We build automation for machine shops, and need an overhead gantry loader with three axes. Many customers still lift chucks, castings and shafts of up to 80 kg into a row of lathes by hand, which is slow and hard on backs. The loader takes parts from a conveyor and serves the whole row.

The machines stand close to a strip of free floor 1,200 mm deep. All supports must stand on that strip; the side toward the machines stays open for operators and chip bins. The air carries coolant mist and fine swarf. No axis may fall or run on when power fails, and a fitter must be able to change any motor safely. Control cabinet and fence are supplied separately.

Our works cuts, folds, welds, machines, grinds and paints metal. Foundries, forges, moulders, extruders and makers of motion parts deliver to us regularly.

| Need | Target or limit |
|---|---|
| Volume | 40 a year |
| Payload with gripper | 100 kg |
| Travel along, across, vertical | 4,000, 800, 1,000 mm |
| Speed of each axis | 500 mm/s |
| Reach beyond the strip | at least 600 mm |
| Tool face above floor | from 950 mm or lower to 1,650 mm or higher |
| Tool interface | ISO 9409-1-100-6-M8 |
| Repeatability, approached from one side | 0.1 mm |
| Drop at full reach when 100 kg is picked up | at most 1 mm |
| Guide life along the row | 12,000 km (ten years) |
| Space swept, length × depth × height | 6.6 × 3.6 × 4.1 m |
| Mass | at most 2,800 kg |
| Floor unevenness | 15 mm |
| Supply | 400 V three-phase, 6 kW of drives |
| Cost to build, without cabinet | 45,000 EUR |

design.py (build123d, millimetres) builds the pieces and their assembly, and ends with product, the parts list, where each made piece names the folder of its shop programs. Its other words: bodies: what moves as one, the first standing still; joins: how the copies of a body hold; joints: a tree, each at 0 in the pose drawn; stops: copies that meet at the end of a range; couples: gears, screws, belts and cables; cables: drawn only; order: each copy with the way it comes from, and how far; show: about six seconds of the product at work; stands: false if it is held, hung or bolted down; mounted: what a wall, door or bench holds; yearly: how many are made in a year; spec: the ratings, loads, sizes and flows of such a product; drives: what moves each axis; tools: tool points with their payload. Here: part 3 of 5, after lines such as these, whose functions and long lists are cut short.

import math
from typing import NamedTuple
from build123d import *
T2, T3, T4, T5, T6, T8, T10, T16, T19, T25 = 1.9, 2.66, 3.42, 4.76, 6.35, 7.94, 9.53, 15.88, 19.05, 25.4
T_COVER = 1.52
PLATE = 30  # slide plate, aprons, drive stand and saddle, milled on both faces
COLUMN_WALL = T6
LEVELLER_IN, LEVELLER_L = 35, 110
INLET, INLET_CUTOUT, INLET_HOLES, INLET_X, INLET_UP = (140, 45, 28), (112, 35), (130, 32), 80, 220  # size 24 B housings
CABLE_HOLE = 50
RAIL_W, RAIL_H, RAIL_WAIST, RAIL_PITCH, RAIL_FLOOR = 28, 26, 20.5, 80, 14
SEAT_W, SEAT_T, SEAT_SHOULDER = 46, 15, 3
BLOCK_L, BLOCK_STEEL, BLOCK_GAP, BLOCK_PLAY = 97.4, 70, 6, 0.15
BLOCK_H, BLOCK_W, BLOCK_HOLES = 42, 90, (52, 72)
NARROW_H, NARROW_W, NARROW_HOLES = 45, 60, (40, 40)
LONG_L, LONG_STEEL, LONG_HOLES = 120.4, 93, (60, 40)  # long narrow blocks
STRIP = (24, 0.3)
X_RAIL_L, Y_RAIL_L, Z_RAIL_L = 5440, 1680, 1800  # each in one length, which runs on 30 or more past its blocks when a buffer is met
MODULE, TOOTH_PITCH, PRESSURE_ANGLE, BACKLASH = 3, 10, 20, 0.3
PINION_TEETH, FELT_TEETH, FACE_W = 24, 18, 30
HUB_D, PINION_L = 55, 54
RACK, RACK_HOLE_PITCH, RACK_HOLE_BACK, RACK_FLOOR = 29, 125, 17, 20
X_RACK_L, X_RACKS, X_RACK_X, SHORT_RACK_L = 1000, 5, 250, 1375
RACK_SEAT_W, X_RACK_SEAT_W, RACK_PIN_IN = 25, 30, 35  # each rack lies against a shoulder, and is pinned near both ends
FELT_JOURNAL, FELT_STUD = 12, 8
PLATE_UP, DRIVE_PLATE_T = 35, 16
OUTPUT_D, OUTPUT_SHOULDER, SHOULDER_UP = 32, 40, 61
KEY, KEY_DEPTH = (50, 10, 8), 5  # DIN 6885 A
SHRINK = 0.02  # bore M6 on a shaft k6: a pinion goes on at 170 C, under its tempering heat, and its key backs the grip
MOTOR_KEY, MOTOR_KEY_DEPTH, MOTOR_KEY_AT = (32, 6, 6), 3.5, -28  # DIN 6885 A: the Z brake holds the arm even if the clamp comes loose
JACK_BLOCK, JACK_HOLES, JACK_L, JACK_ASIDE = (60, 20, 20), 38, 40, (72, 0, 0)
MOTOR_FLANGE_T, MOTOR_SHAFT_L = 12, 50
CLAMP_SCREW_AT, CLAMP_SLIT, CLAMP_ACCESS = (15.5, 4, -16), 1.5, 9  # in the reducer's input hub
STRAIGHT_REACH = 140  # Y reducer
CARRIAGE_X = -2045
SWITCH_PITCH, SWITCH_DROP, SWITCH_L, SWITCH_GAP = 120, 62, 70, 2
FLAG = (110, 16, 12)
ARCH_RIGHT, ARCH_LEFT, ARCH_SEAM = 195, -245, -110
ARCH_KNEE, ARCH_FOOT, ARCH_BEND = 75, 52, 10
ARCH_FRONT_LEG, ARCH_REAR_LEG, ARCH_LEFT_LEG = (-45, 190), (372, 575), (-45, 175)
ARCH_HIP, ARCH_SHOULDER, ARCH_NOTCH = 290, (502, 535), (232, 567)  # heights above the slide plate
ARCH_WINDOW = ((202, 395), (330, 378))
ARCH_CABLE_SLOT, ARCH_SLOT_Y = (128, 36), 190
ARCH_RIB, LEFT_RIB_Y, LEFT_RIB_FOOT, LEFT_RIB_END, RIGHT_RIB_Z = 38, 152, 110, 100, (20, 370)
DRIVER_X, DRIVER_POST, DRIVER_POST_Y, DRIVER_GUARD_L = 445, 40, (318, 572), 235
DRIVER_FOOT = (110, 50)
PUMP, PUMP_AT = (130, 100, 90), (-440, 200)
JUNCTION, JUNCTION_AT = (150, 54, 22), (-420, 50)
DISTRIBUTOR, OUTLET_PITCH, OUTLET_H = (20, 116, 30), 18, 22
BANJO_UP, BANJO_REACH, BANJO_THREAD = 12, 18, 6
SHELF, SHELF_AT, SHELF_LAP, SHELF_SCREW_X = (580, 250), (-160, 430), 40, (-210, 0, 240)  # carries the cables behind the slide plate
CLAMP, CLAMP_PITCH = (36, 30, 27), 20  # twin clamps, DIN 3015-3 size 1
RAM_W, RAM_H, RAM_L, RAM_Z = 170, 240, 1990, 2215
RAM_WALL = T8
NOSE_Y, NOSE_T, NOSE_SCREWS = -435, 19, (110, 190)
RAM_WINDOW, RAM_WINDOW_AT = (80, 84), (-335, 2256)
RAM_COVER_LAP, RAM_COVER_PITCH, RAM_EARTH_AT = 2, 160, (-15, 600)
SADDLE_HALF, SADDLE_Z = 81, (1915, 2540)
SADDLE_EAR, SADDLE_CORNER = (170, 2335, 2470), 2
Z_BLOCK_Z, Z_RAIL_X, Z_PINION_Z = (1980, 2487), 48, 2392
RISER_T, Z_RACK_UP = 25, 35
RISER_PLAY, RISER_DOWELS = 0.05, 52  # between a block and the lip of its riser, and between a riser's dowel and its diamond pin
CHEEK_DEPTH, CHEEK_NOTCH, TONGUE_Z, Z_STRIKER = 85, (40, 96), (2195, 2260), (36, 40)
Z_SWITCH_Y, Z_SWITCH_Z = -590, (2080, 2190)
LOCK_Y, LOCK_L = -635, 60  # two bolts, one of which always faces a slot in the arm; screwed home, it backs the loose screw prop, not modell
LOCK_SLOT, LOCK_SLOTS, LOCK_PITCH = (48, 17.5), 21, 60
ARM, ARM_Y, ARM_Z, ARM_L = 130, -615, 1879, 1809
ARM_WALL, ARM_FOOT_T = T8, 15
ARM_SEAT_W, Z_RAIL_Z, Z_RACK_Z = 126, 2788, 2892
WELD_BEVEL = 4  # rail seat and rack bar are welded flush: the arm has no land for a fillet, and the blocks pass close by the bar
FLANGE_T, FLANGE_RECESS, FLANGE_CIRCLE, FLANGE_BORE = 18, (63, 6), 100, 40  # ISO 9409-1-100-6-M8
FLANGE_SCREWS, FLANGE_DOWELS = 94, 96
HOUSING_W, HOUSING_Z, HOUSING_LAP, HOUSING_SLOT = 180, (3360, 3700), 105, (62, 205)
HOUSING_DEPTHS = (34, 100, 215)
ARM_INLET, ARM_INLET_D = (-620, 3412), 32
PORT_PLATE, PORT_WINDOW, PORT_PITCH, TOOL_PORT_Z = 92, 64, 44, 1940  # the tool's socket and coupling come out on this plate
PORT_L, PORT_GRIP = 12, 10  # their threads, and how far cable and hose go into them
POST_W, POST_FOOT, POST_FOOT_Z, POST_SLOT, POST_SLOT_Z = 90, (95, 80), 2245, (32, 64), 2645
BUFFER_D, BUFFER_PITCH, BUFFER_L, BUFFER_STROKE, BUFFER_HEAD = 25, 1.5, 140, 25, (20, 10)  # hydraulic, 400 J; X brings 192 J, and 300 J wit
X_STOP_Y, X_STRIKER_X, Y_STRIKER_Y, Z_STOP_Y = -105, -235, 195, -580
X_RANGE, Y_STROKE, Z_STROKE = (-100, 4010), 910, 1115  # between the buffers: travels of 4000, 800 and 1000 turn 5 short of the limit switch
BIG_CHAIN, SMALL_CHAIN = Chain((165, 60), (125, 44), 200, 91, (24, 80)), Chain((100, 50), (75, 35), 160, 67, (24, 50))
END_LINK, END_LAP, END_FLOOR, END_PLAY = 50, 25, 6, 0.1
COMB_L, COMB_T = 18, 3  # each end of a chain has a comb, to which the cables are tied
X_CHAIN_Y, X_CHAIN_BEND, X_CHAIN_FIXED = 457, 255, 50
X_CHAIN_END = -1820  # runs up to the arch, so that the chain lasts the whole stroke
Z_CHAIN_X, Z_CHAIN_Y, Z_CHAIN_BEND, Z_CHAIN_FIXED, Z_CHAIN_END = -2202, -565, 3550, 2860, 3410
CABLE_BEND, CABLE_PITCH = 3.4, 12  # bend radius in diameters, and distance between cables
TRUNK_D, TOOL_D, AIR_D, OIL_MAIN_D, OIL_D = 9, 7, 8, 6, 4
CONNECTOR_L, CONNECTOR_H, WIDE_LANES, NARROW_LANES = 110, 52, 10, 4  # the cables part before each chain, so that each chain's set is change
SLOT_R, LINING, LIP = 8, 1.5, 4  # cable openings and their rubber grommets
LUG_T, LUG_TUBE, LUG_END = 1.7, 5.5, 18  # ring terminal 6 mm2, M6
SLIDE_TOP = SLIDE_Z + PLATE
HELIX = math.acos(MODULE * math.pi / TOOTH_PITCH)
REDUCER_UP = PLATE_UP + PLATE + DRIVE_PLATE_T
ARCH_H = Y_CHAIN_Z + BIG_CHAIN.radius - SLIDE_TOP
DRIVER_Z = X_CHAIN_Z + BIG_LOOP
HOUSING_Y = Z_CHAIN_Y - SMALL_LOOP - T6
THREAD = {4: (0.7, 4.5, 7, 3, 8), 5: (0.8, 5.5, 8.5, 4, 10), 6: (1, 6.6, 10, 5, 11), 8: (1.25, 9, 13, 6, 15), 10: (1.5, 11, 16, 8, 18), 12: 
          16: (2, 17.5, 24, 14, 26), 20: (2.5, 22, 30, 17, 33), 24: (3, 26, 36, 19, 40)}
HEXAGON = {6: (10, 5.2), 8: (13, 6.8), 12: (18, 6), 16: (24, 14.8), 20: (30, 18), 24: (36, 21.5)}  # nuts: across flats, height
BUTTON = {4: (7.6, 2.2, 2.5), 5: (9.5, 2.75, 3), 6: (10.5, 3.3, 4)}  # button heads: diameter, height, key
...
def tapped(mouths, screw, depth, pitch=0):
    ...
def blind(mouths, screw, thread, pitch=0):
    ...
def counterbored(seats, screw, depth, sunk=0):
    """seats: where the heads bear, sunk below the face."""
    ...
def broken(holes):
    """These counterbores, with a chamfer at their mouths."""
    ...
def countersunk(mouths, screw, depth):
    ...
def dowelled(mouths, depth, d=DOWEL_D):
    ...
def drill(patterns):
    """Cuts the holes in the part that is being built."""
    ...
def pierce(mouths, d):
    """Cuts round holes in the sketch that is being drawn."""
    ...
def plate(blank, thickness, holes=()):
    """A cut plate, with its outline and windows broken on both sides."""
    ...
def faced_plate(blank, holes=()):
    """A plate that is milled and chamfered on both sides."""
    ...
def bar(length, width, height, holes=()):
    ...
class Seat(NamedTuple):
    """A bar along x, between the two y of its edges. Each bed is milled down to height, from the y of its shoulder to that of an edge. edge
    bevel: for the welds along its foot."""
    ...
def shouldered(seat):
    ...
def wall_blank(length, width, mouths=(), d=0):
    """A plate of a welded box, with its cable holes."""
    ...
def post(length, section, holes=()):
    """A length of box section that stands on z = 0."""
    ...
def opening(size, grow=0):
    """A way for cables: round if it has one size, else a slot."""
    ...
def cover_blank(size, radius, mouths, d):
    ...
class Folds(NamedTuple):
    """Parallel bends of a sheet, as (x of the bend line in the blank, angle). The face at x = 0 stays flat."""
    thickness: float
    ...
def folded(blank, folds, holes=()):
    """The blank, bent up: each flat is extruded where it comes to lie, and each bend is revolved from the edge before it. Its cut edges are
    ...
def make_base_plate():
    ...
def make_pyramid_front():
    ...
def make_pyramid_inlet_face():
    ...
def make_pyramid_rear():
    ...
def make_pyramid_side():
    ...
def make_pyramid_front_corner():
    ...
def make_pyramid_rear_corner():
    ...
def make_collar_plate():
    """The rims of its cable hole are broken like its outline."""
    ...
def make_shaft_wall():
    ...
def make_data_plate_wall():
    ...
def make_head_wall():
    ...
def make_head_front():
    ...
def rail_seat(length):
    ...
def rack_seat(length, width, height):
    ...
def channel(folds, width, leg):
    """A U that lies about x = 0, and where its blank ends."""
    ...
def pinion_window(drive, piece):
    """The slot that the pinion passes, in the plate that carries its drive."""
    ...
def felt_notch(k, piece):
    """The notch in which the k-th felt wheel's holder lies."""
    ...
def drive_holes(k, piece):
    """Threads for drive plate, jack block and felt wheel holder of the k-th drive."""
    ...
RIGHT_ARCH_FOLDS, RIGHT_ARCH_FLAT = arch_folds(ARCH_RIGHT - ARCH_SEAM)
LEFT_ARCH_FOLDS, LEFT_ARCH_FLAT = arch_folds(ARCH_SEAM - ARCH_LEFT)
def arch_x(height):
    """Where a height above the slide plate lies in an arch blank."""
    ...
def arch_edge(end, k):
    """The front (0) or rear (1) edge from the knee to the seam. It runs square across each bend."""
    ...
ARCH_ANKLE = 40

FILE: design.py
def right_arch_blank():
    ankle, (near, far) = arch_x(ARCH_ANKLE), ARCH_WINDOW
    outline = [(0, ARCH_FRONT_LEG[0]), (ankle, ARCH_FRONT_LEG[0]), (arch_x(ARCH_HIP - 50), ARCH_FRONT_LEG[0] + 20), *arch_edge(RIGHT_ARCH_FLAT, 0), *arch_edge(RIGHT_ARCH_FLAT, 1)[::-1],
               (arch_x(ARCH_NOTCH[1]), ARCH_NOTCH[0]), (arch_x(ARCH_SHOULDER[1]), ARCH_SHOULDER[0]), (arch_x(ARCH_HIP), ARCH_REAR_LEG[1]), (0, ARCH_REAR_LEG[1]), (0, ARCH_REAR_LEG[0]),
               (arch_x(ARCH_HIP - 50), ARCH_REAR_LEG[0]), (arch_x(far[1]), far[0]), (arch_x(near[1]), near[0]), (arch_x(ARCH_HIP - 50), ARCH_FRONT_LEG[1]), (0, ARCH_FRONT_LEG[1])]
    with BuildSketch() as blank:
        Polygon(*[(x, -y) for x, y in outline[::-1]], align=None)
        fillet([corner for corner in blank.vertices() if any(abs(corner.X - arch_x(height)) + abs(corner.Y + y) < 0.01 for y, height in (*ARCH_WINDOW, ARCH_SHOULDER))], 20)
        with Locations((arch_x(DRIVER_Z - BIG_CHAIN.outside[1] / 2 - SLIDE_TOP), -X_CHAIN_Y)):
            RectangleRounded(*ARCH_CABLE_SLOT[::-1], SLOT_R, mode=Mode.SUBTRACT)
        with Locations((RIGHT_ARCH_FLAT + ARCH_SEAM, -ARCH_SLOT_Y)):
            RectangleRounded(*ARCH_CABLE_SLOT, SLOT_R, mode=Mode.SUBTRACT)
        pierce(RIGHT_ARCH_HOLES, THREAD[8][1])
    return blank.sketch

def left_arch_blank():
    ankle = arch_x(ARCH_ANKLE)
    with BuildSketch() as blank:
        Polygon((0, ARCH_LEFT_LEG[0]), (ankle, ARCH_LEFT_LEG[0]), (arch_x(ARCH_HIP), ARCH_LEFT_LEG[0] + 45), *arch_edge(LEFT_ARCH_FLAT, 0), *arch_edge(LEFT_ARCH_FLAT, 1)[::-1],
                (arch_x(ARCH_HIP), ARCH_LEFT_LEG[1] + 30), (ankle, ARCH_LEFT_LEG[1]), (0, ARCH_LEFT_LEG[1]), align=None)
        pierce(LEFT_ARCH_HOLES, THREAD[8][1])
    return blank.sketch


RIGHT_ARCH_THREADS = [tapped(under(CHAIN_SCREWS["Y"], at["Right arch half"][0], BIG_FLOOR) + under(at["Narrow connector screw"][:2], at["Right arch half"][0], CONNECTOR_H), 6, T6)]


def make_right_arch_half():
    return folded(right_arch_blank(), RIGHT_ARCH_FOLDS, RIGHT_ARCH_THREADS)


def make_left_arch_half():
    return folded(left_arch_blank(), LEFT_ARCH_FOLDS)


def left_rib_blank():
    """It lies inside leg, knee and top, and its corners clear their bends."""
    stretch, bevel = LEFT_RIB_RISE.length / LEFT_RIB_RISE.Z, math.tan(math.pi / 8)

    def edge(inset):
        leg, top = ARCH_LEFT + inset, ARCH_H - inset
        return [(x, z * stretch) for x, z in ((leg, LEFT_RIB_FOOT), (leg, ARCH_H - ARCH_KNEE - inset * bevel), (ARCH_LEFT + ARCH_KNEE + inset * bevel, top), (LEFT_RIB_END - inset, top))]

    with BuildSketch() as blank:
        Polygon(*edge(T6 + ARCH_RIB), *edge(T6)[::-1], align=None)
        fillet([blank.vertices().sort_by_distance((*corner, 0))[0] for corner in edge(T6)[1:3] + edge(T6 + ARCH_RIB)[1:3]], 3 * ARCH_BEND)
    return blank.sketch


def make_left_arch_rib():
    return plate(left_rib_blank(), T6)


def right_rib_blank():
    foot, top = RIGHT_RIB_Z
    with BuildSketch() as blank:
        Polygon((0, foot), (0, top), (-T10, top), (-ARCH_RIB, top - ARCH_RIB), (-ARCH_RIB, foot), align=None)
    return blank.sketch


def make_right_arch_rib():
    return plate(right_rib_blank(), T6)


DRIVER_SECTION = (DRIVER_POST, DRIVER_POST, 4, 4)
DRIVER_POST_L = DRIVER_Z - SLIDE_TOP - T8


def driver_foot_blank():
    return cover_blank(DRIVER_FOOT, 5, DRIVER_HOLES, THREAD[8][1])


def make_driver_foot():
    return plate(driver_foot_blank(), T8)


def make_driver_post():
    return post(DRIVER_POST_L, DRIVER_SECTION)


def make_driver_guard():
    return post(DRIVER_GUARD_L, DRIVER_SECTION)


def driver_plate_blank():
    land, end, half = DRIVER_POST / 2 + 8, X_CHAIN_END - CARRIAGE_X - DRIVER_X, BIG_CHAIN.outside[0] / 2
    front, rear = DRIVER_POST_Y[0] - X_CHAIN_Y - land, DRIVER_POST_Y[1] - X_CHAIN_Y + land
    with BuildSketch() as blank:
        Polygon((end, -half), (-land, front), (land, front), (land, rear), (-land, rear), (end, half), align=None)
        fillet(blank.vertices(), 6)
        pierce([Pos(0, y - X_CHAIN_Y) for y in DRIVER_POST_Y], 10)  # vents of the tubes
    return blank.sketch


DRIVER_PLATE_HOLES = [tapped(under(CHAIN_SCREWS["X"], at["Driver plate"][0], BIG_FLOOR), 6, T8)]


def make_driver_plate():
    return plate(driver_plate_blank(), T8, DRIVER_PLATE_HOLES)


def shelf_blank():
    with BuildSketch() as blank:
        RectangleRounded(*SHELF, 20)
        pierce(SHELF_HOLES, THREAD[6][1])
        with Locations((SHELF[0] / 4, SHELF_LAP)), GridLocations(SHELF[0] / 3, 2 * CABLE_PITCH, 2, 7):  # for cable ties
            SlotOverall(12, 4, mode=Mode.SUBTRACT)
    return blank.sketch


def make_cable_shelf():
    return plate(shelf_blank(), T3)


# ---------------------------------------------------------------- Ram and saddle

RAM_INSIDE = RAM_W - 2 * RAM_WALL
RAM_TOP_HOLES = [tapped(under(BRACKET_SCREWS["Y"], at["Ram top"][0], END_FLOOR) + under(at["Earth lug"][4:], at["Ram top"][0]), 6, RAM_WALL)]
RAM_RIGHT_HOLES = [tapped(under(at["Window screw"], at["Ram right side"][0], T2), 5, RAM_WALL), blind(under(at["Ram cover screw"][2:], at["Ram right side"][0], T2), 4, 10)]
RAM_LEFT_HOLES = [tapped(under(at["Post screw"], at["Ram left side"][0], T10), 8, RAM_WALL), tapped(under(at["Flag screw"][4:8], at["Ram left side"][0], FLAG[2]), 4, RAM_WALL),
                  blind(under(at["Ram cover screw"][:2], at["Ram left side"][0], T2), 4, 10)]
Y_RAIL_SEAT, Y_RACK_SEAT = rail_seat(Y_RAIL_L), rack_seat(SHORT_RACK_L, RACK_SEAT_W, SEAT_T)


def ram_top_blank():
    return wall_blank(RAM_L, RAM_INSIDE, under(at["Ram grommet"], at["Ram top"][0]), CABLE_HOLE)


def ram_right_blank():
    return wall_blank(RAM_L, RAM_H, under(at["Ram window cover"], at["Ram right side"][0]), CABLE_HOLE)


def make_ram_top():
    return plate(ram_top_blank(), RAM_WALL, RAM_TOP_HOLES)


def make_ram_floor():
    return plate(wall_blank(RAM_L, RAM_INSIDE), RAM_WALL)


def make_ram_right_side():
    return plate(ram_right_blank(), RAM_WALL, RAM_RIGHT_HOLES)


def make_ram_left_side():
    return plate(wall_blank(RAM_L, RAM_H), RAM_WALL, RAM_LEFT_HOLES)


def make_y_rail_seat():
    return shouldered(Y_RAIL_SEAT)


def make_y_rack_seat():
    return shouldered(Y_RACK_SEAT)


def ram_window_blank():
    return cover_blank(RAM_WINDOW, 4, RAM_WINDOW_HOLES, THREAD[5][1])


def make_ram_window_cover():
    return plate(ram_window_blank(), T2)


def ram_cover_blank():
    return cover_blank((RAM_W + 2 * RAM_COVER_LAP, RAM_H), RAM_COVER_LAP, RAM_COVER_HOLES, THREAD[4][1])


def make_ram_end_cover():
    return plate(ram_cover_blank(), T2)


NOSE_HOLES = [tapped(on(NOSE_BOLTS, [Pos(0, 0, NOSE_T)]), 12, NOSE_T), dowelled(on(NOSE_DOWELS, [Pos(0, 0, NOSE_T)]), NOSE_T)]


def make_nose_plate():
    return bar(RAM_W, RAM_H, NOSE_T, NOSE_HOLES)


def saddle_blank():
    ear, (bottom, top, ear_bottom, ear_top) = SADDLE_EAR[0], (z - RAM_Z for z in SADDLE_Z + SADDLE_EAR[1:])
    with BuildSketch() as blank:
        Polygon((-SADDLE_HALF, bottom), (SADDLE_HALF, bottom), (SADDLE_HALF, top), (-SADDLE_HALF, top), (-SADDLE_HALF - 20, ear_top), (-ear, ear_top), (-ear, ear_bottom),
                (-SADDLE_HALF, ear_bottom - 25), align=None)
        levels = blank.vertices().group_by(Axis.Y)
        square = [*levels[0], *levels[-1], *blank.vertices().group_by(Axis.X)[0]]
        fillet([corner for corner in blank.vertices() if -ear < corner.X < 0 and bottom < corner.Y < top], 12)
        fillet([blank.vertices().sort_by_distance(corner)[0] for corner in square], SADDLE_CORNER)
        pinion_window(Z_DRIVE, SADDLE)
        felt_notch(2, SADDLE)
    return blank.sketch


SADDLE_RISER_HOLES = broken(counterbored(under(at["Riser screw"], SADDLE), 8, PLATE))
SADDLE_DOWELS = dowelled(on(NOSE_DOWELS, [Pos(0, 0, PLATE)]) + under(on(at["Block riser"], [RISER_DOWEL, RISER_DIAMOND]), SADDLE), PLATE)
SADDLE_HOLES = [SADDLE_RISER_HOLES, broken(counterbored(under(at["Nose bolt"], SADDLE), 12, PLATE)), SADDLE_DOWELS, *drive_holes(2, SADDLE),
                blind(under(at["Cheek screw"], SADDLE, T19), 8, 13), blind(under(at["Holder screw"], SADDLE, T19), 10, 19),
                plain([Pos(x, Z_BLOCK_Z[0] + BLOCK_L / 2 + BANJO_UP - RAM_Z, PLATE) for x in (-Z_RAIL_X, Z_RAIL_X)], 10, PLATE)]  # for the lower blocks' oil lines


def make_saddle():
    return faced_plate(saddle_blank(), SADDLE_HOLES)


RISER = Seat(BLOCK_STEEL, (Z_RAIL_X - SADDLE_HALF, NARROW_W / 2), [(-NARROW_W / 2 - RISER_PLAY, NARROW_W / 2)], RISER_T,
             [plain(grid(*NARROW_HOLES, RISER_T), 8, RISER_T), dowelled([RISER_DOWEL * FLIP], RISER_T), dowelled([RISER_DIAMOND * FLIP], RISER_T, DIAMOND_SEAT)])


def make_block_riser():
    return shouldered(RISER)


def cheek_blank():
    """Its tongue carries the striker of the arm's buffers, and its notches leave the blocks in view."""
    with BuildSketch() as blank:
        with Locations((0, SADDLE_Z[0] - RAM_Z)):
            Rectangle(CHEEK_DEPTH, SADDLE_Z[1] - SADDLE_Z[0], align=(Align.MAX, Align.MIN))
        with Locations((0, TONGUE_Z[0] - RAM_Z)):
            Rectangle(NOSE_Y - Z_STOP_Y - Z_STRIKER[1] / 2, TONGUE_Z[1] - TONGUE_Z[0], align=(Align.MAX, Align.MIN))
        with Locations(*[(-CHEEK_DEPTH, z - RAM_Z - 6 * k) for k, z in enumerate(Z_BLOCK_Z)]):
            RectangleRounded(2 * CHEEK_NOTCH[0], CHEEK_NOTCH[1], 30, mode=Mode.SUBTRACT)
    return blank.sketch


CHEEK_SINKS = [countersunk(CHEEK_HOLES, 8, T19)]


def make_saddle_cheek():
    return plate(cheek_blank(), T19, CHEEK_SINKS)


def make_z_striker():
    return bar(*Z_STRIKER, TONGUE_Z[1] - TONGUE_Z[0])


def switch_holder_blank():
    with BuildSketch() as blank:
        Rectangle(NOSE_Y - LOCK_Y + 25, Z_SWITCH_Z[1] - Z_SWITCH_Z[0] + 40, align=(Align.MIN, Align.CENTER))
        fillet(blank.vertices().group_by(Axis.X)[-1], 12)
    return blank.sketch


SWITCH_HOLDER_HOLES = [plain(HOLDER_HOLES, 10, T19), tapped(under(at["Switch nut"][4:], at["Switch holder"][0]), 12, T19, 1), tapped(under(at["Lock nut"], at["Switch holder"][0]), 16, T19),
                       tapped(under(at["Distributor screw"][6:], at["Switch holder"][0], DISTRIBUTOR[2]), 5, T19)]


def make_switch_holder():
    return plate(switch_holder_blank(), T19, SWITCH_HOLDER_HOLES)


POST_FOLDS, POST_FLAT = Folds(T10, 15).laid_out((CARRIAGE_X - RAM_W / 2 - Z_CHAIN_X, POST_FOOT[0]), (-90,))


def chain_post_blank():
    """An upright, with a foot that is folded back against the ram's side."""
    with BuildSketch() as blank:
        RectangleRounded(POST_W, Z_CHAIN_FIXED + END_LINK + END_LAP - POST_FOOT_Z, 6, align=(Align.CENTER, Align.MIN))
        Rectangle(POST_FLAT, POST_FOOT[1], align=Align.MIN)
        with Locations((0, POST_SLOT_Z - POST_FOOT_Z)):
            RectangleRounded(*POST_SLOT, SLOT_R, mode=Mode.SUBTRACT)
        pierce([Pos(POST_FLAT - POST_FOOT[0] + screw.position.Y - POST_Y, screw.position.Z - POST_FOOT_Z) for screw in at["Post screw"]], THREAD[8][1])
    return blank.sketch


CHAIN_POST_THREADS = [tapped(under(BRACKET_SCREWS["Z"], at["Chain post"][0], END_FLOOR) + under(at["Narrow connector screw"][2:], at["Chain post"][0], CONNECTOR_H), 6, T10)]


def make_chain_post():
    return folded(chain_post_blank(), POST_FOLDS, CHAIN_POST_THREADS)


# ---------------------------------------------------------------- Arm

ARM_INSIDE, LEFT_SIDE = ARM - 2 * ARM_WALL, at["Arm left side"][0]
ARM_LEFT_HOLES = [tapped(under(at["Housing screw"], LEFT_SIDE, T6), 6, ARM_WALL), tapped(under(at["Flag screw"][8:], LEFT_SIDE, FLAG[2]), 4, ARM_WALL),
                  tapped(under(at["Port plate screw"], LEFT_SIDE, T6), 5, ARM_WALL)]
Z_LAND = Z_RAIL_X - RAIL_W / 2  # both rails lie against the land between them
Z_RAIL_SEAT = Seat(Z_RAIL_L, (-ARM_SEAT_W / 2, ARM_SEAT_W / 2), [(-Z_LAND, -ARM_SEAT_W / 2), (Z_LAND, ARM_SEAT_W / 2)], SEAT_T,
                   [tapped(under(at["Z rail screw"], at["Z rail seat"][0], RAIL_FLOOR), 8, SEAT_T)], EDGE_BREAK, WELD_BEVEL)
Z_RACK_BAR = rack_seat(SHORT_RACK_L, RACK_SEAT_W, Z_RACK_UP - SEAT_SHOULDER)._replace(bevel=WELD_BEVEL)

def arm_left_blank():
    window, ladder = under([*at["Port plate"], Pos(0, LOCK_Y, HOLDER_Z + Z_STROKE / 2) * ARM_LEFT], LEFT_SIDE, ARM_WALL)
    with BuildSketch() as blank:
        add(wall_blank(ARM_L, ARM_INSIDE, under(at["Arm grommet"], LEFT_SIDE), ARM_INLET_D))
        with Locations(window.position):
            RectangleRounded(PORT_WINDOW, PORT_WINDOW, 10, mode=Mode.SUBTRACT)
        with Locations(ladder.position), GridLocations(LOCK_PITCH, 0, LOCK_SLOTS, 1):
            SlotOverall(*LOCK_SLOT, mode=Mode.SUBTRACT)
    return blank.sketch


def make_arm_face():
    return plate(wall_blank(ARM_L, ARM), ARM_WALL)


def make_arm_right_side():
    return plate(wall_blank(ARM_L, ARM_INSIDE), ARM_WALL)


def make_arm_left_side():
    return plate(arm_left_blank(), ARM_WALL, ARM_LEFT_HOLES)


def make_z_rail_seat():
    return shouldered(Z_RAIL_SEAT)


def make_z_rack_bar():
    return shouldered(Z_RACK_BAR)


def make_arm_cap():
    return plate(wall_blank(ARM, ARM), T5)


def port_plate_blank():
    return cover_blank((PORT_PLATE, PORT_PLATE), 6, PORT_PLATE_HOLES, THREAD[5][1])


PORT_PLATE_THREADS = tapped(TOOL_PORTS, 16, T6, 1.5)


def make_port_plate():
    return plate(port_plate_blank(), T6, [PORT_PLATE_THREADS])


ARM_FOOT_HOLES = [tapped(grid(FLANGE_SCREWS, FLANGE_SCREWS, ARM_FOOT_T), 10, ARM_FOOT_T), dowelled(on(FLANGE_PINS, [Pos(0, 0, ARM_FOOT_T)]), ARM_FOOT_T),
                  Holes([Pos(0, 0, ARM_FOOT_T)], FLANGE_BORE, ARM_FOOT_T)]


def make_arm_foot():
    return bar(ARM, ARM, ARM_FOOT_T, ARM_FOOT_HOLES)


FLANGE_HOLES = [tapped([Rot(0, 0, 60 * k) * Pos(FLANGE_CIRCLE / 2, 0, FLANGE_T) for k in range(6)], 8, FLANGE_T),
                dowelled(on([Rot(0, 0, 30) * Pos(FLANGE_CIRCLE / 2, 0, 0), *FLANGE_PINS], [Pos(0, 0, FLANGE_T)]), FLANGE_T),
                counterbored(under(at["Flange screw"], at["Tool flange"][0]), 10, FLANGE_T)]


def make_tool_flange():
    with BuildPart() as flange:
        Box(ARM, ARM, FLANGE_T, align=LOW)
        with Locations((0, 0, FLANGE_T)):
            CounterBoreHole(FLANGE_BORE / 2, FLANGE_RECESS[0] / 2, FLANGE_RECESS[1])
        chamfer(flange.edges().filter_by(GeomType.CIRCLE).group_by(Axis.Z)[-1], LEAD_IN)
        drill(FLANGE_HOLES)
    return flange.part


HOUSING_FOLDS, HOUSING_CORNER = channel(Folds(T6, 9), HOUSING_W, 0)


def housing_blank():
    """The front, with its slot, and two tapered sides; the right one runs back along the arm."""
    height, (tip, heel, lap) = HOUSING_Z[1] - HOUSING_Z[0], (HOUSING_CORNER + depth for depth in HOUSING_DEPTHS)
    screws = [Pos(-HOUSING_CORNER - screw.position.Y + HOUSING_Y, screw.position.Z - HOUSING_Z[0]) for screw in at["Housing screw"]]
    with BuildSketch() as blank:
        Polygon((-lap, 0), (heel, 0), (tip, height), (-tip, height), (-heel, HOUSING_LAP), (-lap, HOUSING_LAP), align=None)
        with Locations((0, height - 25)):
            RectangleRounded(*HOUSING_SLOT, 4, align=(Align.CENTER, Align.MAX), mode=Mode.SUBTRACT)
        pierce(screws, THREAD[6][1])
        pierce([Pos(-HOUSING_CORNER - ARM_INLET[0] + HOUSING_Y, ARM_INLET[1] - HOUSING_Z[0])], ARM_INLET_D)
    return blank.sketch


HOUSING_THREADS = [tapped(under(CHAIN_SCREWS["Z"], at["Chain housing"][0], SMALL_FLOOR), 6, T6)]


def make_chain_housing():
    return folded(housing_blank(), HOUSING_FOLDS, HOUSING_THREADS)


# ---------------------------------------------------------------- Bought parts

def hex_socket(key, z, depth):
    extrude(Pos(0, 0, z) * Face(Wire.make_polygon([Vector(key / math.sqrt(3), 0).rotate(Axis.Z, 60 * k) for k in range(6)])), amount=depth, dir=-Z, mode=Mode.SUBTRACT)


def make_cap_screw(d, length):
    head, key = THREAD[d][2:4]
    with BuildPart() as screw:
        Cylinder(head / 2, d, align=LOW)
        Cylinder(d / 2, length, align=HIGH)
        chamfer(screw.edges().group_by(Axis.Z)[0] + screw.edges().group_by(Axis.Z)[-1], 0.5)
        hex_socket(key, d, 0.55 * d)
    return screw.part


def make_button_screw(d, length):
    head, height, key = BUTTON[d]
    with BuildPart() as screw:
        with BuildSketch(Plane.XZ):
            with BuildLine():
                Polyline((0.4 * d, height), (0, height), (0, -length), (d / 2, -length), (d / 2, 0), (head / 2, 0), (head / 2, 0.15 * height))
                RadiusArc((head / 2, 0.15 * height), (0.4 * d, height), -0.6 * head)
            make_face()
        revolve(axis=Axis.Z)
        hex_socket(key, height, 0.6 * height)
    return screw.part


def make_countersunk_screw(d, length):
    with BuildPart() as screw:
        Cone(d / 2, 1.12 * d, 0.62 * d, align=HIGH)
        Cylinder(d / 2, length, align=HIGH)
        hex_socket(0.6 * d, 0, 0.4 * d)
    return screw.part


def hexagon(flats, height):
    with BuildPart() as head:
        with BuildSketch():
            RegularPolygon(flats / 2, 6, major_radius=False)
        extrude(amount=height)
        Cone(flats / 2 + 1.7 * height, flats / 2 - 0.2, height, align=LOW, mode=Mode.INTERSECT)
    return head.part


def make_hex_bolt(d, length):
    with BuildPart() as bolt:
        add(hexagon(HEXAGON[d][0], 0.625 * d))
        Cylinder(d / 2, length, align=HIGH)
        chamfer(bolt.edges().group_by(Axis.Z)[0], 0.6)
    return bolt.part


def make_nut(d):
    with BuildPart() as nut:
        add(hexagon(*HEXAGON[d]))
        Hole(d / 2)
    return nut.part


def make_lock_nut(d):
    flats, height = HEXAGON[d]
    with BuildPart() as nut:
        add(hexagon(flats, height))
        with Locations((0, 0, height)):  # collar of the nylon ring
            Cone(0.47 * flats, 0.4 * flats, 0.3 * d, align=LOW)
        Hole(d / 2)
    return nut.part


def make_washer(d):
    bore, outside, thickness = PLAIN_WASHER[d]
    with BuildPart() as washer:
        Cylinder(outside / 2, thickness, align=LOW)
        Hole(bore / 2)
    return washer.part


def make_stud(d, length):
    with BuildPart() as stud:
        Cylinder(d / 2, length, align=HIGH)
        chamfer(stud.edges().group_by(Axis.Z)[-1], 0.6)
    return stud.part


def make_dowel():
    with BuildPart() as dowel:
        Cylinder(DOWEL_D / 2, DOWEL_L, align=LOW)
        chamfer(dowel.edges().filter_by(GeomType.CIRCLE), 0.8)
    return dowel.part


def make_diamond_pin():
    """Its shank is pressed in up to the head, with x toward the round dowel: the two lands bear across that line."""
    tip_l, tip_angle = DIAMOND_TIP
    flank = math.tan(math.radians(DIAMOND_FLANK))
    waist = (DIAMOND_LAND + flank * math.sqrt(DIAMOND_D ** 2 - DIAMOND_LAND ** 2)) / 2
    with BuildPart() as pin:
        with BuildSketch(Plane.XZ):
            Polygon((0, 0), (DIAMOND_D / 2, 0), (DIAMOND_D / 2, DIAMOND_L - tip_l), (DIAMOND_D / 2 - tip_l * math.tan(math.radians(tip_angle)), DIAMOND_L), (0, DIAMOND_L), align=None)
        revolve(axis=Axis.Z)
        with BuildSketch():
            Polygon((waist, 0), (0, waist / flank), (-waist, 0), (0, -waist / flank), align=None)
        extrude(amount=DIAMOND_L, mode=Mode.INTERSECT)
        Cylinder(DIAMOND_N6 / 2, DIAMOND_SHANK[1], align=HIGH)
        chamfer(pin.edges().group_by(Axis.Z)[0], LEAD_IN)
    return pin.part


def make_blind_rivet():
    grip = T_COVER + COLUMN_WALL
    with BuildPart() as rivet:
        with BuildSketch(Plane.XZ):
            Polygon((0, -grip - 4), (2.2, -grip - 4), (2.9, -grip - 1.6), (2, -grip), (2, 0), (4.2, 0), (4.2, 0.6), (1.2, 1.7), (1.2, 0.5), (0, 0.5), align=None)
        revolve(axis=Axis.Z)
    return rivet.part


def make_key(size):
    with BuildPart() as key:
        with BuildSketch():
            SlotOverall(*size[:2])
        extrude(amount=size[2])
    return key.part


def rail_section(play=0, top=0):
    w, n, h = RAIL_W / 2 + play, RAIL_WAIST / 2 + play, RAIL_H
    half = [(w, -play), (w, h * 0.45), (n, h * 0.58), (n, h * 0.68), (w, h * 0.8), (w, h * 0.95 + play), (w - h * 0.05, h + play + top)]
    with BuildSketch(Plane.YZ) as section:
        Polygon(*half, *[(-y, z) for y, z in half[::-1]], align=None)
    return section.sketch


def make_rail(length):
    with BuildPart() as rail:
        extrude(rail_section(), amount=length / 2, both=True)
        drill([Holes(rail_holes(length, RAIL_H), 9, RAIL_H, bore=(14, RAIL_H - RAIL_FLOOR))])
    return rail.part


def make_rail_cover_strip():
    return bar(X_RAIL_L, *STRIP)


BLOCK_THREADS = [tapped(grid(*BLOCK_HOLES, BLOCK_H), 10, 16), tapped([BLOCK_PORT], 6, BANJO_THREAD + 2)]
NARROW_THREADS, LONG_THREADS = ([tapped(grid(*holes, NARROW_H), 8, 10), tapped([port], 6, BANJO_THREAD + 2)] for holes, port in ((NARROW_HOLES, BLOCK_PORT), (LONG_HOLES, LONG_PORT)))


def make_block(width, height, threads, length=BLOCK_L, steel=BLOCK_STEEL):
    with BuildPart() as block:
        with Locations((0, 0, height)):
            Box(steel, NARROW_W, height - BLOCK_GAP, align=HIGH)
            Box(steel, width, 16, align=HIGH)
        with Locations((0, 0, BLOCK_GAP)):  # end caps with their wipers
            Box(length, NARROW_W - 2, height - BLOCK_GAP - 2, align=LOW)
        extrude(rail_section(BLOCK_PLAY, STRIP[1]), amount=length, both=True, mode=Mode.SUBTRACT)
        drill(threads)
    return block.part


def make_banjo():
    with BuildPart() as banjo:
        Cylinder(3, BANJO_THREAD, align=HIGH)
        Cylinder(5, BANJO_UP + 5, align=LOW)
        with BuildSketch(Plane.XY.offset(BANJO_UP + 5)):
            RegularPolygon(5, 6)
        extrude(amount=4)
        with Locations(frame((0, 0, BANJO_UP), Y, X)):
            Cylinder(4, BANJO_REACH, align=LOW)
            Cylinder(OIL_D / 2, BANJO_REACH, align=LOW, mode=Mode.SUBTRACT)
        with Locations((0, 0, BANJO_UP + 1)):
            Cylinder(1.25, BANJO_UP + BANJO_THREAD + 1, align=HIGH, mode=Mode.SUBTRACT)
    return banjo.part


FLANK = math.atan(math.tan(math.radians(PRESSURE_ANGLE)) / math.cos(HELIX))  # pressure angle in the plane of the wheel


def make_rack(length):
    """Its pitch line is y = 0 and its teeth point to +y; a gap lies at x = 0, half-way up the pinion."""
    tip, root = (TOOTH_PITCH / 4 + BACKLASH / 4 + height * math.tan(FLANK) for height in (MODULE, -1.25 * MODULE))
    skew, count = math.tan(HELIX), length // TOOTH_PITCH // 2 + 2
    teeth = [(k * TOOTH_PITCH + x - skew * FACE_W / 2, y) for k in range(count, -count, -1) for x, y in ((tip, MODULE), (root, -1.25 * MODULE), (-root, -1.25 * MODULE), (-tip, MODULE))]
    with BuildPart() as rack:
        with BuildSketch():
            Polygon((teeth[-1][0], MODULE - RACK), (teeth[0][0], MODULE - RACK), *teeth, align=None)
        extrude(amount=RACK / math.cos(HELIX), dir=(skew, 0, 1))
        Box(length, 4 * RACK, 4 * RACK, mode=Mode.INTERSECT)
        drill([Holes(rack_holes(length, RACK), 9, RACK, bore=(14, RACK - RACK_FLOOR)), dowelled(rack_pins(length, RACK), RACK)])
    return rack.part


def helical_wheel(teeth):
    """A tooth points to -y half-way up its face."""
    r = teeth * TOOTH_PITCH / math.tau
    base, root, tip, twist = r * math.cos(FLANK), r - 1.25 * MODULE, r + MODULE, math.degrees(FACE_W * math.tan(HELIX) / r)

    def point(radius, tooth, side):
        roll = math.acos(min(base / radius, 1))
        half = (TOOTH_PITCH / 4 - BACKLASH / 4) / r + math.tan(FLANK) - FLANK - math.tan(roll) + roll
        return Vector(0, -radius).rotate(Axis.Z, tooth * 360 / teeth + side * math.degrees(half) - twist / 2)

    with BuildSketch() as section:
        with BuildLine():
            for k in range(teeth):
                for side in (-1, 1):
                    ThreePointArc(*[point(radius, k, side) for radius in (max(base, root), r, tip)])
                    Line(point(root, k, side), point(base, k, side))
                Line(point(tip, k, -1), point(tip, k, 1))
                Line(point(root, k, 1), point(root, k + 1, -1))
        make_face()
    return Solid.extrude_linear_with_rotation(section.face(), (0, 0, 0), Z * FACE_W, twist)


def make_pinion():
    with BuildPart() as pinion:
        add(helical_wheel(PINION_TEETH))
        with Locations((0, 0, FACE_W)):
            Cylinder(HUB_D / 2, PINION_L - FACE_W, align=LOW)
        Hole((OUTPUT_D - SHRINK) / 2)
        Box(KEY[1], OUTPUT_D / 2 + 3.3, PINION_L, align=(Align.CENTER, Align.MIN, Align.MIN), mode=Mode.SUBTRACT)
    return pinion.part


def make_felt_wheel():
    with BuildPart() as wheel:
        add(helical_wheel(FELT_TEETH))
        Hole(FELT_JOURNAL / 2 + 0.05)
    return wheel.part


def make_felt_wheel_shaft():
    with BuildPart() as shaft:
        with BuildSketch(Plane.XZ):
            Polygon((0, -4), (10, -4), (10, -0.2), (FELT_JOURNAL / 2, -0.2), (FELT_JOURNAL / 2, FACE_W + 0.2), (10, FACE_W + 0.2), (10, PLATE_UP), (4, PLATE_UP), (4, PLATE_UP + FELT_STUD),
                    (2, PLATE_UP + FELT_STUD), (2, FACE_W / 2 - 2), (0, FACE_W / 2 - 2), align=None)
        revolve(axis=Axis.Z)
        with Locations((0, 0, FACE_W / 2)):  # oil way to the felt
            Cylinder(1, FELT_JOURNAL, rotation=(90, 0, 0), mode=Mode.SUBTRACT)
        hex_socket(6, 2, 6)
    return shaft.part


def octagon(width, corner):
    with BuildSketch() as section:
        Rectangle(width, width)
        chamfer(section.vertices(), corner)
    return section.sketch


def rotor_steps(size, play=0):
    """Radius and height of a rotor's front journal, magnets and rear journal, which carries brake hub and encoder."""
    journal, core = 12.5 + play, 0.27 * size.frame + 10 * play
    return [(journal, 30 - play), (core, 30 - play), (core, size.body - 60 + play), (journal, size.body - 60 + play), (journal, size.body + 10 + play), (0, size.body + 10 + play)]


POWER_SOCKET, ENCODER_SOCKET, SOCKET_THREAD, PLUG_L = 23, 17, 9, 48  # M23 and M17 connectors

def make_motor(size):
    f, neck = size.frame, size.body - 45
    with BuildPart() as motor:
        extrude(octagon(f, 5), amount=MOTOR_FLANGE_T)
        Cylinder(size.motor_pilot / 2 - 0.02, 4, align=HIGH)
        extrude(octagon(f, 0.29 * f), amount=size.body)
        extrude(Pos(0, 0, 45) * octagon(f - 2, 0.24 * f + 4), amount=neck - 45)
        with Locations((0, 0, size.body)):
            Cylinder(0.42 * f, size.cap, align=LOW)
        chamfer(motor.edges().group_by(Axis.Z)[-1], 5)
        with Locations(*[Rot(0, 0, 90 * k) * Pos(f / 2, y, (neck + 30) / 2) for k in range(4) for y in (-0.13 * f, 0, 0.13 * f)]):  # cooling grooves
            Box(5, 5, neck - 30, mode=Mode.SUBTRACT)
        with Locations((0, 0, neck)):  # seam of the end shield
            Box(f + 2, f + 2, 1, mode=Mode.SUBTRACT)
            Cylinder(0.47 * f, 1)
        for mouth, d in zip(motor_sockets(size), (POWER_SOCKET, ENCODER_SOCKET)):
            with Locations(mouth):
                Cylinder(d / 2, SOCKET_THREAD, align=LOW)
                with Locations((-6, 0, 0)):
                    Box(d + 16, d + 3, d + 7, align=HIGH)
        with BuildSketch(Plane.XZ):
            Polygon((0, -4), (12.55, -4), *rotor_steps(size, 0.05), align=None)
        revolve(axis=Axis.Z, mode=Mode.SUBTRACT)
        drill([plain(square_bolts(size.motor_circle, MOTOR_FLANGE_T), 8, MOTOR_FLANGE_T)])
    return motor.part


def make_rotor(size, keyed=False):
    with BuildPart() as rotor:
        with BuildSketch(Plane.XZ):
            Polygon((0, -MOTOR_SHAFT_L), (size.shaft / 2 - 1, -MOTOR_SHAFT_L), (size.shaft / 2, 1 - MOTOR_SHAFT_L), (size.shaft / 2, -4), (12.5, -4), *rotor_steps(size), align=None)
        revolve(axis=Axis.Z)
        if keyed:
            with BuildSketch(Plane(MOTOR_KEY_SEAT)):
                SlotOverall(*MOTOR_KEY[:2])
            extrude(amount=MOTOR_KEY_DEPTH, mode=Mode.SUBTRACT)
    return rotor.part


def make_plug(d):
    with BuildPart() as plug:
        Cylinder(d / 2 + 2, 18, align=LOW)  # coupling nut
        Cylinder(d / 2, PLUG_L, align=LOW)
        chamfer(plug.edges().group_by(Axis.Z)[-1], 2.5)
        Cylinder(d / 2, SOCKET_THREAD + 1, align=LOW, mode=Mode.SUBTRACT)
    return plug.part


def input_steps(reach, play=0):
    """The reducer's input, from the motor's flange inward: clamp hub, bearing collar, and the sun's shaft."""
    return [(22 + play, -8 + play), (22 + play, -55), (26 + play, -55), (26 + play, -63 - play), (10 + play, -63 - play), (10 + play, -reach), (0, -reach)]


def output_steps(size, top, play=0):
    """The reducer's output, from its shoulder inward: front journal, and the carrier or bevel wheel."""
    return [(OUTPUT_SHOULDER / 2 + play, SHOULDER_UP - REDUCER_UP), (OUTPUT_SHOULDER / 2 + play, 25 - play), (0.32 * size.frame + play, 25 - play), (0.32 * size.frame + play, top + play), (0, top + play)]


def reducer_spans(size, straight):
    """The motor's place on a reducer, how far its input reaches in, and where its output ends."""
    return motor_seat(size, straight), *((STRAIGHT_REACH - 70.5, 70) if straight else (size.reach - 0.32 * size.frame - 0.5, size.frame - 25))


def reducer_threads(size, straight):
    return [tapped(on(square_bolts(size.circle, 0), [FLIP]), 8, 16), tapped(on([reducer_spans(size, straight)[0]], square_bolts(size.motor_circle, 0)), 8, 16)]


def make_reducer(size, straight=False):
    f, (motor, reach, top) = size.frame, reducer_spans(size, straight)
    with BuildPart() as housing:
        extrude(octagon(f, 5), amount=20 if straight else f)
        Cylinder(size.pilot / 2 - 0.06, 8, align=HIGH)
        if not straight:
            with Locations((0, 0, f)):  # bearing cap, and the recessed sides of the bevel stage
                Cylinder(0.38 * f, 4, align=LOW)
            with Locations(*[(side * f / 2, 0, f / 2) for side in (-1, 1)]):
                Box(8, f - 44, f - 44, mode=Mode.SUBTRACT)
        with Locations(motor):  # ring gear and motor adapter
            Cylinder(0.4 * f, STRAIGHT_REACH if straight else size.reach - f / 2, align=HIGH)
            with Locations((0, 0, -62)):
                Cylinder(0.43 * f, 50, align=HIGH)
        extrude(motor * octagon(f, 5), amount=-24)
        with Locations(motor):
            Cylinder(size.motor_pilot / 2, 5, align=HIGH, mode=Mode.SUBTRACT)
        with BuildSketch(Plane(motor * Plane.XZ.location)):
            Polygon((0, 0), (22.05, 0), *input_steps(reach + 1, 0.05), align=None)
        revolve(axis=motor.z_axis, mode=Mode.SUBTRACT)
        with BuildSketch(Plane.XZ):
            Polygon((0, SHOULDER_UP - REDUCER_UP), *output_steps(size, top, 0.05), align=None)
        revolve(axis=Axis.Z, mode=Mode.SUBTRACT)
        drill([*reducer_threads(size, straight), Holes([motor * CLAMP_SEAT * FLIP], CLAMP_ACCESS, f)])
    return housing.part


CLAMP_THREAD = tapped([CLAMP_SEAT * Pos(0, 0, -CLAMP_SCREW_AT[1] - CLAMP_SLIT / 2)], 5, 13)


def make_reducer_input(size, straight=False, keyed=False):
    with BuildPart() as hub:
        with BuildSketch(Plane.XZ):
            Polygon((0, -MOTOR_SHAFT_L - 2), (size.shaft / 2, -MOTOR_SHAFT_L - 2), (size.shaft / 2, -8), *input_steps(reducer_spans(size, straight)[1]), align=None)
        revolve(axis=Axis.Z)
        with Locations((22, 0, -8)):  # slit of the clamp
            Box(44, CLAMP_SLIT, 30, align=HIGH, mode=Mode.SUBTRACT)
        if keyed:
            with Locations(MOTOR_KEY_SEAT):
                Box(MOTOR_KEY[0] + 10, MOTOR_KEY[1], MOTOR_KEY[2] + 0.3, align=LOW, mode=Mode.SUBTRACT)
        drill([CLAMP_THREAD, plain([CLAMP_SEAT], 5, CLAMP_SCREW_AT[1]), Holes([CLAMP_SEAT * FLIP], CLAMP_ACCESS, 20)])
    return hub.part


OUTPUT_THREAD = tapped([Pos(0, 0, 0.5 - REDUCER_UP) * FLIP], 10, 24)


def make_reducer_output(size, straight=False):
    end = 0.5 - REDUCER_UP
    with BuildPart() as shaft:
        with BuildSketch(Plane.XZ):
            Polygon((0, end), (OUTPUT_D / 2 - 1, end), (OUTPUT_D / 2, end + 1), (OUTPUT_D / 2, SHOULDER_UP - REDUCER_UP), *output_steps(size, reducer_spans(size, straight)[2]), align=None)
        revolve(axis=Axis.Z)
        with BuildSketch(Plane((0, OUTPUT_D / 2, PINION_L / 2 - REDUCER_UP), x_dir=Z, z_dir=Y)):
            SlotOverall(*KEY[:2])
        extrude(amount=-KEY_DEPTH, mode=Mode.SUBTRACT)
        drill([OUTPUT_THREAD])
    return shaft.part


BUFFER_NECK = BUFFER_HEAD[1] + BUFFER_STROKE


def make_buffer():
    """Its head's face is z = 0; under it are the rod and the threaded body."""
    with BuildPart() as buffer:
        Cylinder(BUFFER_HEAD[0] / 2, BUFFER_HEAD[1], align=HIGH)
        Cylinder(4, BUFFER_NECK, align=HIGH)
        with Locations((0, 0, -BUFFER_NECK)):
            Cylinder(BUFFER_D / 2, BUFFER_L - BUFFER_NECK, align=HIGH)
        chamfer(buffer.edges().group_by(Axis.Z)[0] + buffer.edges().group_by(Axis.Z)[-1], 1)
    return buffer.part


def make_limit_switch():
    """Its sensing face is z = 0."""
    with BuildPart() as switch:
        Cylinder(6, SWITCH_L - 8, align=HIGH)
        Cylinder(4.5, SWITCH_L, align=HIGH)
    return switch.part


def chain_band(chain, runs, height):
    """A band of this height about the chain's centre line, seen from the side."""
    with BuildSketch(Plane.XZ) as band:
        Circle(chain.middle + height / 2)
        Circle(chain.middle - height / 2, mode=Mode.SUBTRACT)
        Rectangle(2 * chain.middle, 4 * chain.middle, align=(Align.MAX, Align.CENTER), mode=Mode.SUBTRACT)
        for z, length in runs:
            with Locations((0, z)):
                Rectangle(length, height, align=(Align.MAX, Align.CENTER))
    return band.sketch


def comb(chain):
    """Adds the strain relief to an end's floor, which is z = 0; its teeth point to -x."""
    with GridLocations(0, CABLE_PITCH, 1, chain.inside[0] // CABLE_PITCH), Locations((-END_LINK / 2, 0, 0)):
        Box(COMB_L, CABLE_PITCH / 2, COMB_T, align=(Align.MAX, Align.CENTER, Align.MAX))


def make_chain(chain, near, far, face):
    (width, height), end = chain.outside, end_link(chain, far, face)
    runs, bend_links = ((-chain.middle, near - END_LINK), (chain.middle, far)), round(math.pi * chain.middle / chain.pitch)
    joints = [Rot(0, 180 * (k + 0.5) / bend_links, 0) * Pos(0, 0, chain.middle) for k in range(bend_links)]
    joints += [Pos(x, 0, z) for z, length in runs for x in range(END_LINK + 2 - length, -10, chain.pitch)]
    with BuildSketch(Plane.YZ) as seam:
        Rectangle(width + 2, height + 2)
        Rectangle(width - 3, height - 3, mode=Mode.SUBTRACT)
    with BuildPart() as part:
        extrude(chain_band(chain, runs, height), amount=width / 2, both=True)
        extrude(chain_band(chain, runs, chain.inside[1]), amount=chain.inside[0] / 2, both=True, mode=Mode.SUBTRACT)
        extrude([joint * seam.face() for joint in joints], amount=1, both=True, mode=Mode.SUBTRACT)
        with Locations(end):  # the end link has no lid
            Box(END_LINK, chain.inside[0], height, align=LOW, mode=Mode.SUBTRACT)
            comb(chain)
        drill([plain(on([end], grid(*chain.holes)), 6, height / 2)])
    return part.part


def make_chain_bracket(chain):
    """Its cheeks take the last link between them."""
    width, height = chain.outside
    with BuildPart() as bracket:
        with Locations((END_LAP / 2, 0, 0)):
            Box(END_LINK + END_LAP, width + 2 * END_FLOOR, END_FLOOR + height - 4, align=LOW)
        chamfer(bracket.edges().filter_by(Axis.Y).group_by(Axis.Z)[-1], 16)
        with Locations((0, 0, END_FLOOR)):
            Box(2 * (END_LINK + END_LAP), width + 2 * END_PLAY, height, align=LOW, mode=Mode.SUBTRACT)
            comb(chain)
        drill([countersunk(grid(*chain.holes, END_FLOOR), 6, END_FLOOR)])
    return bracket.part


def make_grommet(size, wall):
    with BuildPart() as grommet:
        extrude(opening(size, LIP), amount=LINING)
        extrude(opening(size), amount=-wall)
        extrude(Pos(0, 0, -wall) * opening(size, LIP), amount=-LINING)
        extrude(opening(size, -LINING), amount=wall + LINING, both=True, mode=Mode.SUBTRACT)
    return grommet.part


def make_connector(lanes):
    width = (lanes + 2) * CABLE_PITCH
    with BuildPart() as connector:
        Box(CONNECTOR_L, width, CONNECTOR_H, align=LOW)
        chamfer(connector.edges().filter_by(Axis.Y), 3)
        with BuildSketch(Plane.YZ), Locations((0, CONNECTOR_H / 2)):  # the seam between them
            Rectangle(width, CONNECTOR_H)
            Rectangle(width - 4, CONNECTOR_H - 4, mode=Mode.SUBTRACT)
        extrude(amount=1, both=True, mode=Mode.SUBTRACT)
        with Locations((0, 0, CONNECTOR_H)):  # locking lever
            Box(30, width - 2 * CABLE_PITCH, 4, align=LOW)
        drill([plain(connector_holes(lanes), 6, CONNECTOR_H)])
    return connector.part


def make_cable_clamp(*cables):
    """The screw in the middle draws it down on two cables."""
    with BuildPart() as clamp:
        Box(*CLAMP, align=LOW)
        for d, place in zip(cables, row(2, CLAMP_PITCH, z=CLAMP[2] / 2)):
            with Locations(place):
                Cylinder(d / 2, CLAMP[1], rotation=(90, 0, 0), mode=Mode.SUBTRACT)
        drill([plain([Pos(0, 0, CLAMP[2])], 6, CLAMP[2])])
    return clamp.part


def make_earth_lug():
    with BuildPart() as lug:
        with BuildSketch():
            with Locations((3, 0)):
                SlotCenterToCenter(6, 10)
            Circle(3.2, mode=Mode.SUBTRACT)
        extrude(amount=LUG_T)
        with BuildSketch(Plane.YZ.offset(LUG_END)), Locations((0, LUG_TUBE / 2)):
            Circle(LUG_TUBE / 2)
            Circle(1.9, mode=Mode.SUBTRACT)
        extrude(amount=-10)
    return lug.part


def make_inlet():
    with BuildPart() as housing:
        with BuildSketch():
            RectangleRounded(*INLET[:2], 4)
        extrude(amount=4)
        with BuildSketch():
            RectangleRounded(INLET_CUTOUT[0] + 8, INLET[1] - 2, 5)
        extrude(amount=INLET[2])
        with Locations((0, 0, 4)):  # the insert, with its terminals behind the wall
            Box(INLET_CUTOUT[0] - 4, INLET_CUTOUT[1] - 4, 22, align=HIGH)
        with Locations((0, 0, INLET[2])):
            Box(INLET_CUTOUT[0], INLET_CUTOUT[1], 12, align=HIGH, mode=Mode.SUBTRACT)
        with Locations((0, INLET[1] / 2 + 3, INLET[2] - 8)):  # locking lever
            Box(INLET_CUTOUT[0] - 20, 10, 8)
        drill([plain(grid(*INLET_HOLES, 4), 4, 4)])
    return housing.part


def make_tool_port(nose, lead):
    """M16 x 1.5 panel fitting at the arm's foot."""
    with BuildPart() as port:
        add(hexagon(19, 5))
        Cylinder(8, PORT_L, align=HIGH)
        Cylinder(nose / 2, 16, align=LOW)
        drill([Holes([Pos(0, 0, 16)], 8.2, 12), Holes([Pos(0, 0, -PORT_L) * FLIP], lead, PORT_GRIP)])
    return port.part


def make_oil_pump():
    with BuildPart() as pump:
        with BuildSketch():
            RectangleRounded(*PUMP[:2], 6)
        extrude(amount=5)
        with BuildSketch():
            RectangleRounded(PUMP[0] - 34, PUMP[1], 8)
        extrude(amount=PUMP[2])
        Cylinder(44, PUMP[2] + 120, align=LOW)  # reservoir and filler cap
        Cylinder(20, PUMP[2] + 134, align=LOW)
        drill([plain(PUMP_HOLES, 6, 5)])
    return pump.part


JUNCTION_PORTS = on(row(4, 28, z=JUNCTION[2]), [Pos(0, -13), Pos(0, 13)])
DISTRIBUTOR_PORTS = [Pos(0, k * OUTLET_PITCH, DISTRIBUTOR[2]) for k in range(-2, 3)]


def make_junction_box():
    with BuildPart() as box:
        with BuildSketch():
            RectangleRounded(*JUNCTION[:2], 8)
        extrude(amount=JUNCTION[2])
        with Locations(*JUNCTION_PORTS):  # M12 sockets with their plugs
            Cylinder(7.5, 30, align=LOW)
        drill([plain(JUNCTION_HOLES, 5, JUNCTION[2])])
    return box.part


def make_oil_distributor():
    with BuildPart() as block:
        Box(*DISTRIBUTOR, align=LOW)
        with Locations(*DISTRIBUTOR_PORTS):  # metering valves
            Cylinder(5, OUTLET_H, align=LOW)
        drill([plain(DISTRIBUTOR_HOLES, 5, DISTRIBUTOR[2])])
    return block.part


# Cap screws in mild steel are class 8.8, tightened to 2.5, 5, 9, 20, 40 and 70 Nm from M4 to M12: a head bolt then pulls 32 kN, and its thread in the beam's floor yields at 67 kN
# Every screw on carriage, ram and arm but the lock bolts, and those of rails and racks, goes in with medium thread-locker
CAP, BUTTON_HEAD, SUNK, HEX = "ISO4762", "ISO7380", "ISO10642", "ISO4017"
SCREWS = {"Levelling bolt": (HEX, 24, LEVELLER_L), "Head bolt": (CAP, 12, 40), "Door screw": (BUTTON_HEAD, 5, 10), "Head cover screw": (BUTTON_HEAD, 5, 10), "Inlet screw": (CAP, 4, 12),
          "X rail screw": (CAP, 8, 25), "X rack screw": (CAP, 8, 30), "End cap screw": (SUNK, 4, 12), "Rack cover screw": (BUTTON_HEAD, 5, 10), "Tray arm bolt": (CAP, 10, 20),
          "Tray screw": (BUTTON_HEAD, 5, 8), "Flag screw": (SUNK, 4, 20), "Block screw": (CAP, 10, 30), "Bracket bolt": (CAP, 12, 40), "Apron screw": (CAP, 8, 25), "Apron bolt": (CAP, 12, 40),
          "Stand bolt": (CAP, 12, 50), "Tab screw": (CAP, 10, 25), "Striker screw": (CAP, 10, 50), "Switch box screw": (CAP, 6, 16), "Arch screw": (CAP, 8, 20),
          "Driver screw": (CAP, 8, 20), "Pump screw": (CAP, 6, 16), "Junction box screw": (CAP, 5, 30), "Distributor screw": (CAP, 5, 40), "Drive plate screw": (CAP, 10, 40),
          "Reducer screw": (CAP, 8, 20), "Jack block screw": (CAP, 6, 25), "Jack screw": (HEX, 8, JACK_L), "Motor screw": (CAP, 8, 25), "Clamp screw": (CAP, 5, 16), "Pinion screw": (SUNK, 10, 25),
          "Y rail screw": (CAP, 8, 25), "Y rack screw": (CAP, 8, 30), "Felt holder screw": (CAP, 6, 25), "Window screw": (BUTTON_HEAD, 5, 10), "Nose bolt": (CAP, 12, 35),
          "Riser screw": (CAP, 8, 55), "Cheek screw": (SUNK, 8, 30), "Holder screw": (CAP, 10, 35), "Post screw": (CAP, 8, 20), "Z rail screw": (CAP, 8, 25), "Z rack screw": (CAP, 8, 30),
          "Lock bolt": (CAP, 16, LOCK_L), "Flange screw": (CAP, 10, 20), "Port plate screw": (BUTTON_HEAD, 5, 16), "Housing screw": (CAP, 6, 16), "Chain screw": (BUTTON_HEAD, 6, 16),
          "Chain bracket screw": (SUNK, 6, 16), "Wide connector screw": (CAP, 6, 65), "Narrow connector screw": (CAP, 6, 60),
          "Ram cover screw": (BUTTON_HEAD, 4, 10), "Shelf screw": (BUTTON_HEAD, 6, 12), "Cable clamp screw": (CAP, 6, 35), "Earth screw": (CAP, 6, 10)}


def make_screw(standard, d, length):
    return {CAP: make_cap_screw, BUTTON_HEAD: make_button_screw, SUNK: make_countersunk_screw, HEX: make_hex_bolt}[standard](d, length)


# ---------------------------------------------------------------- Assembly

def copies(name, piece):
    return [place * piece for place in at[name]]


if __name__ == "__main__":
    assembly = Compound(children=[
        *copies("Base plate", make_base_plate()),  # Base plate
        *copies("Pyramid front", make_pyramid_front()),  # Pyramid front
        *copies("Pyramid inlet face", make_pyramid_inlet_face()),  # Pyramid inlet face
        *copies("Pyramid rear", make_pyramid_rear()),  # Pyramid rear
        *copies("Pyramid side", make_pyramid_side()),  # Pyramid side
        *copies("Pyramid front corner", make_pyramid_front_corner()),  # Pyramid front corner
        *copies("Pyramid rear corner", make_pyramid_rear_corner()),  # Pyramid rear corner
        *copies("Collar plate", make_collar_plate()),  # Collar plate
        *copies("Data plate wall", make_data_plate_wall()),  # Data plate wall
        *copies("Shaft wall", make_shaft_wall()),  # Shaft wall
        *copies("Head front", make_head_front()),  # Head front
        *copies("Head wall", make_head_wall()),  # Head wall
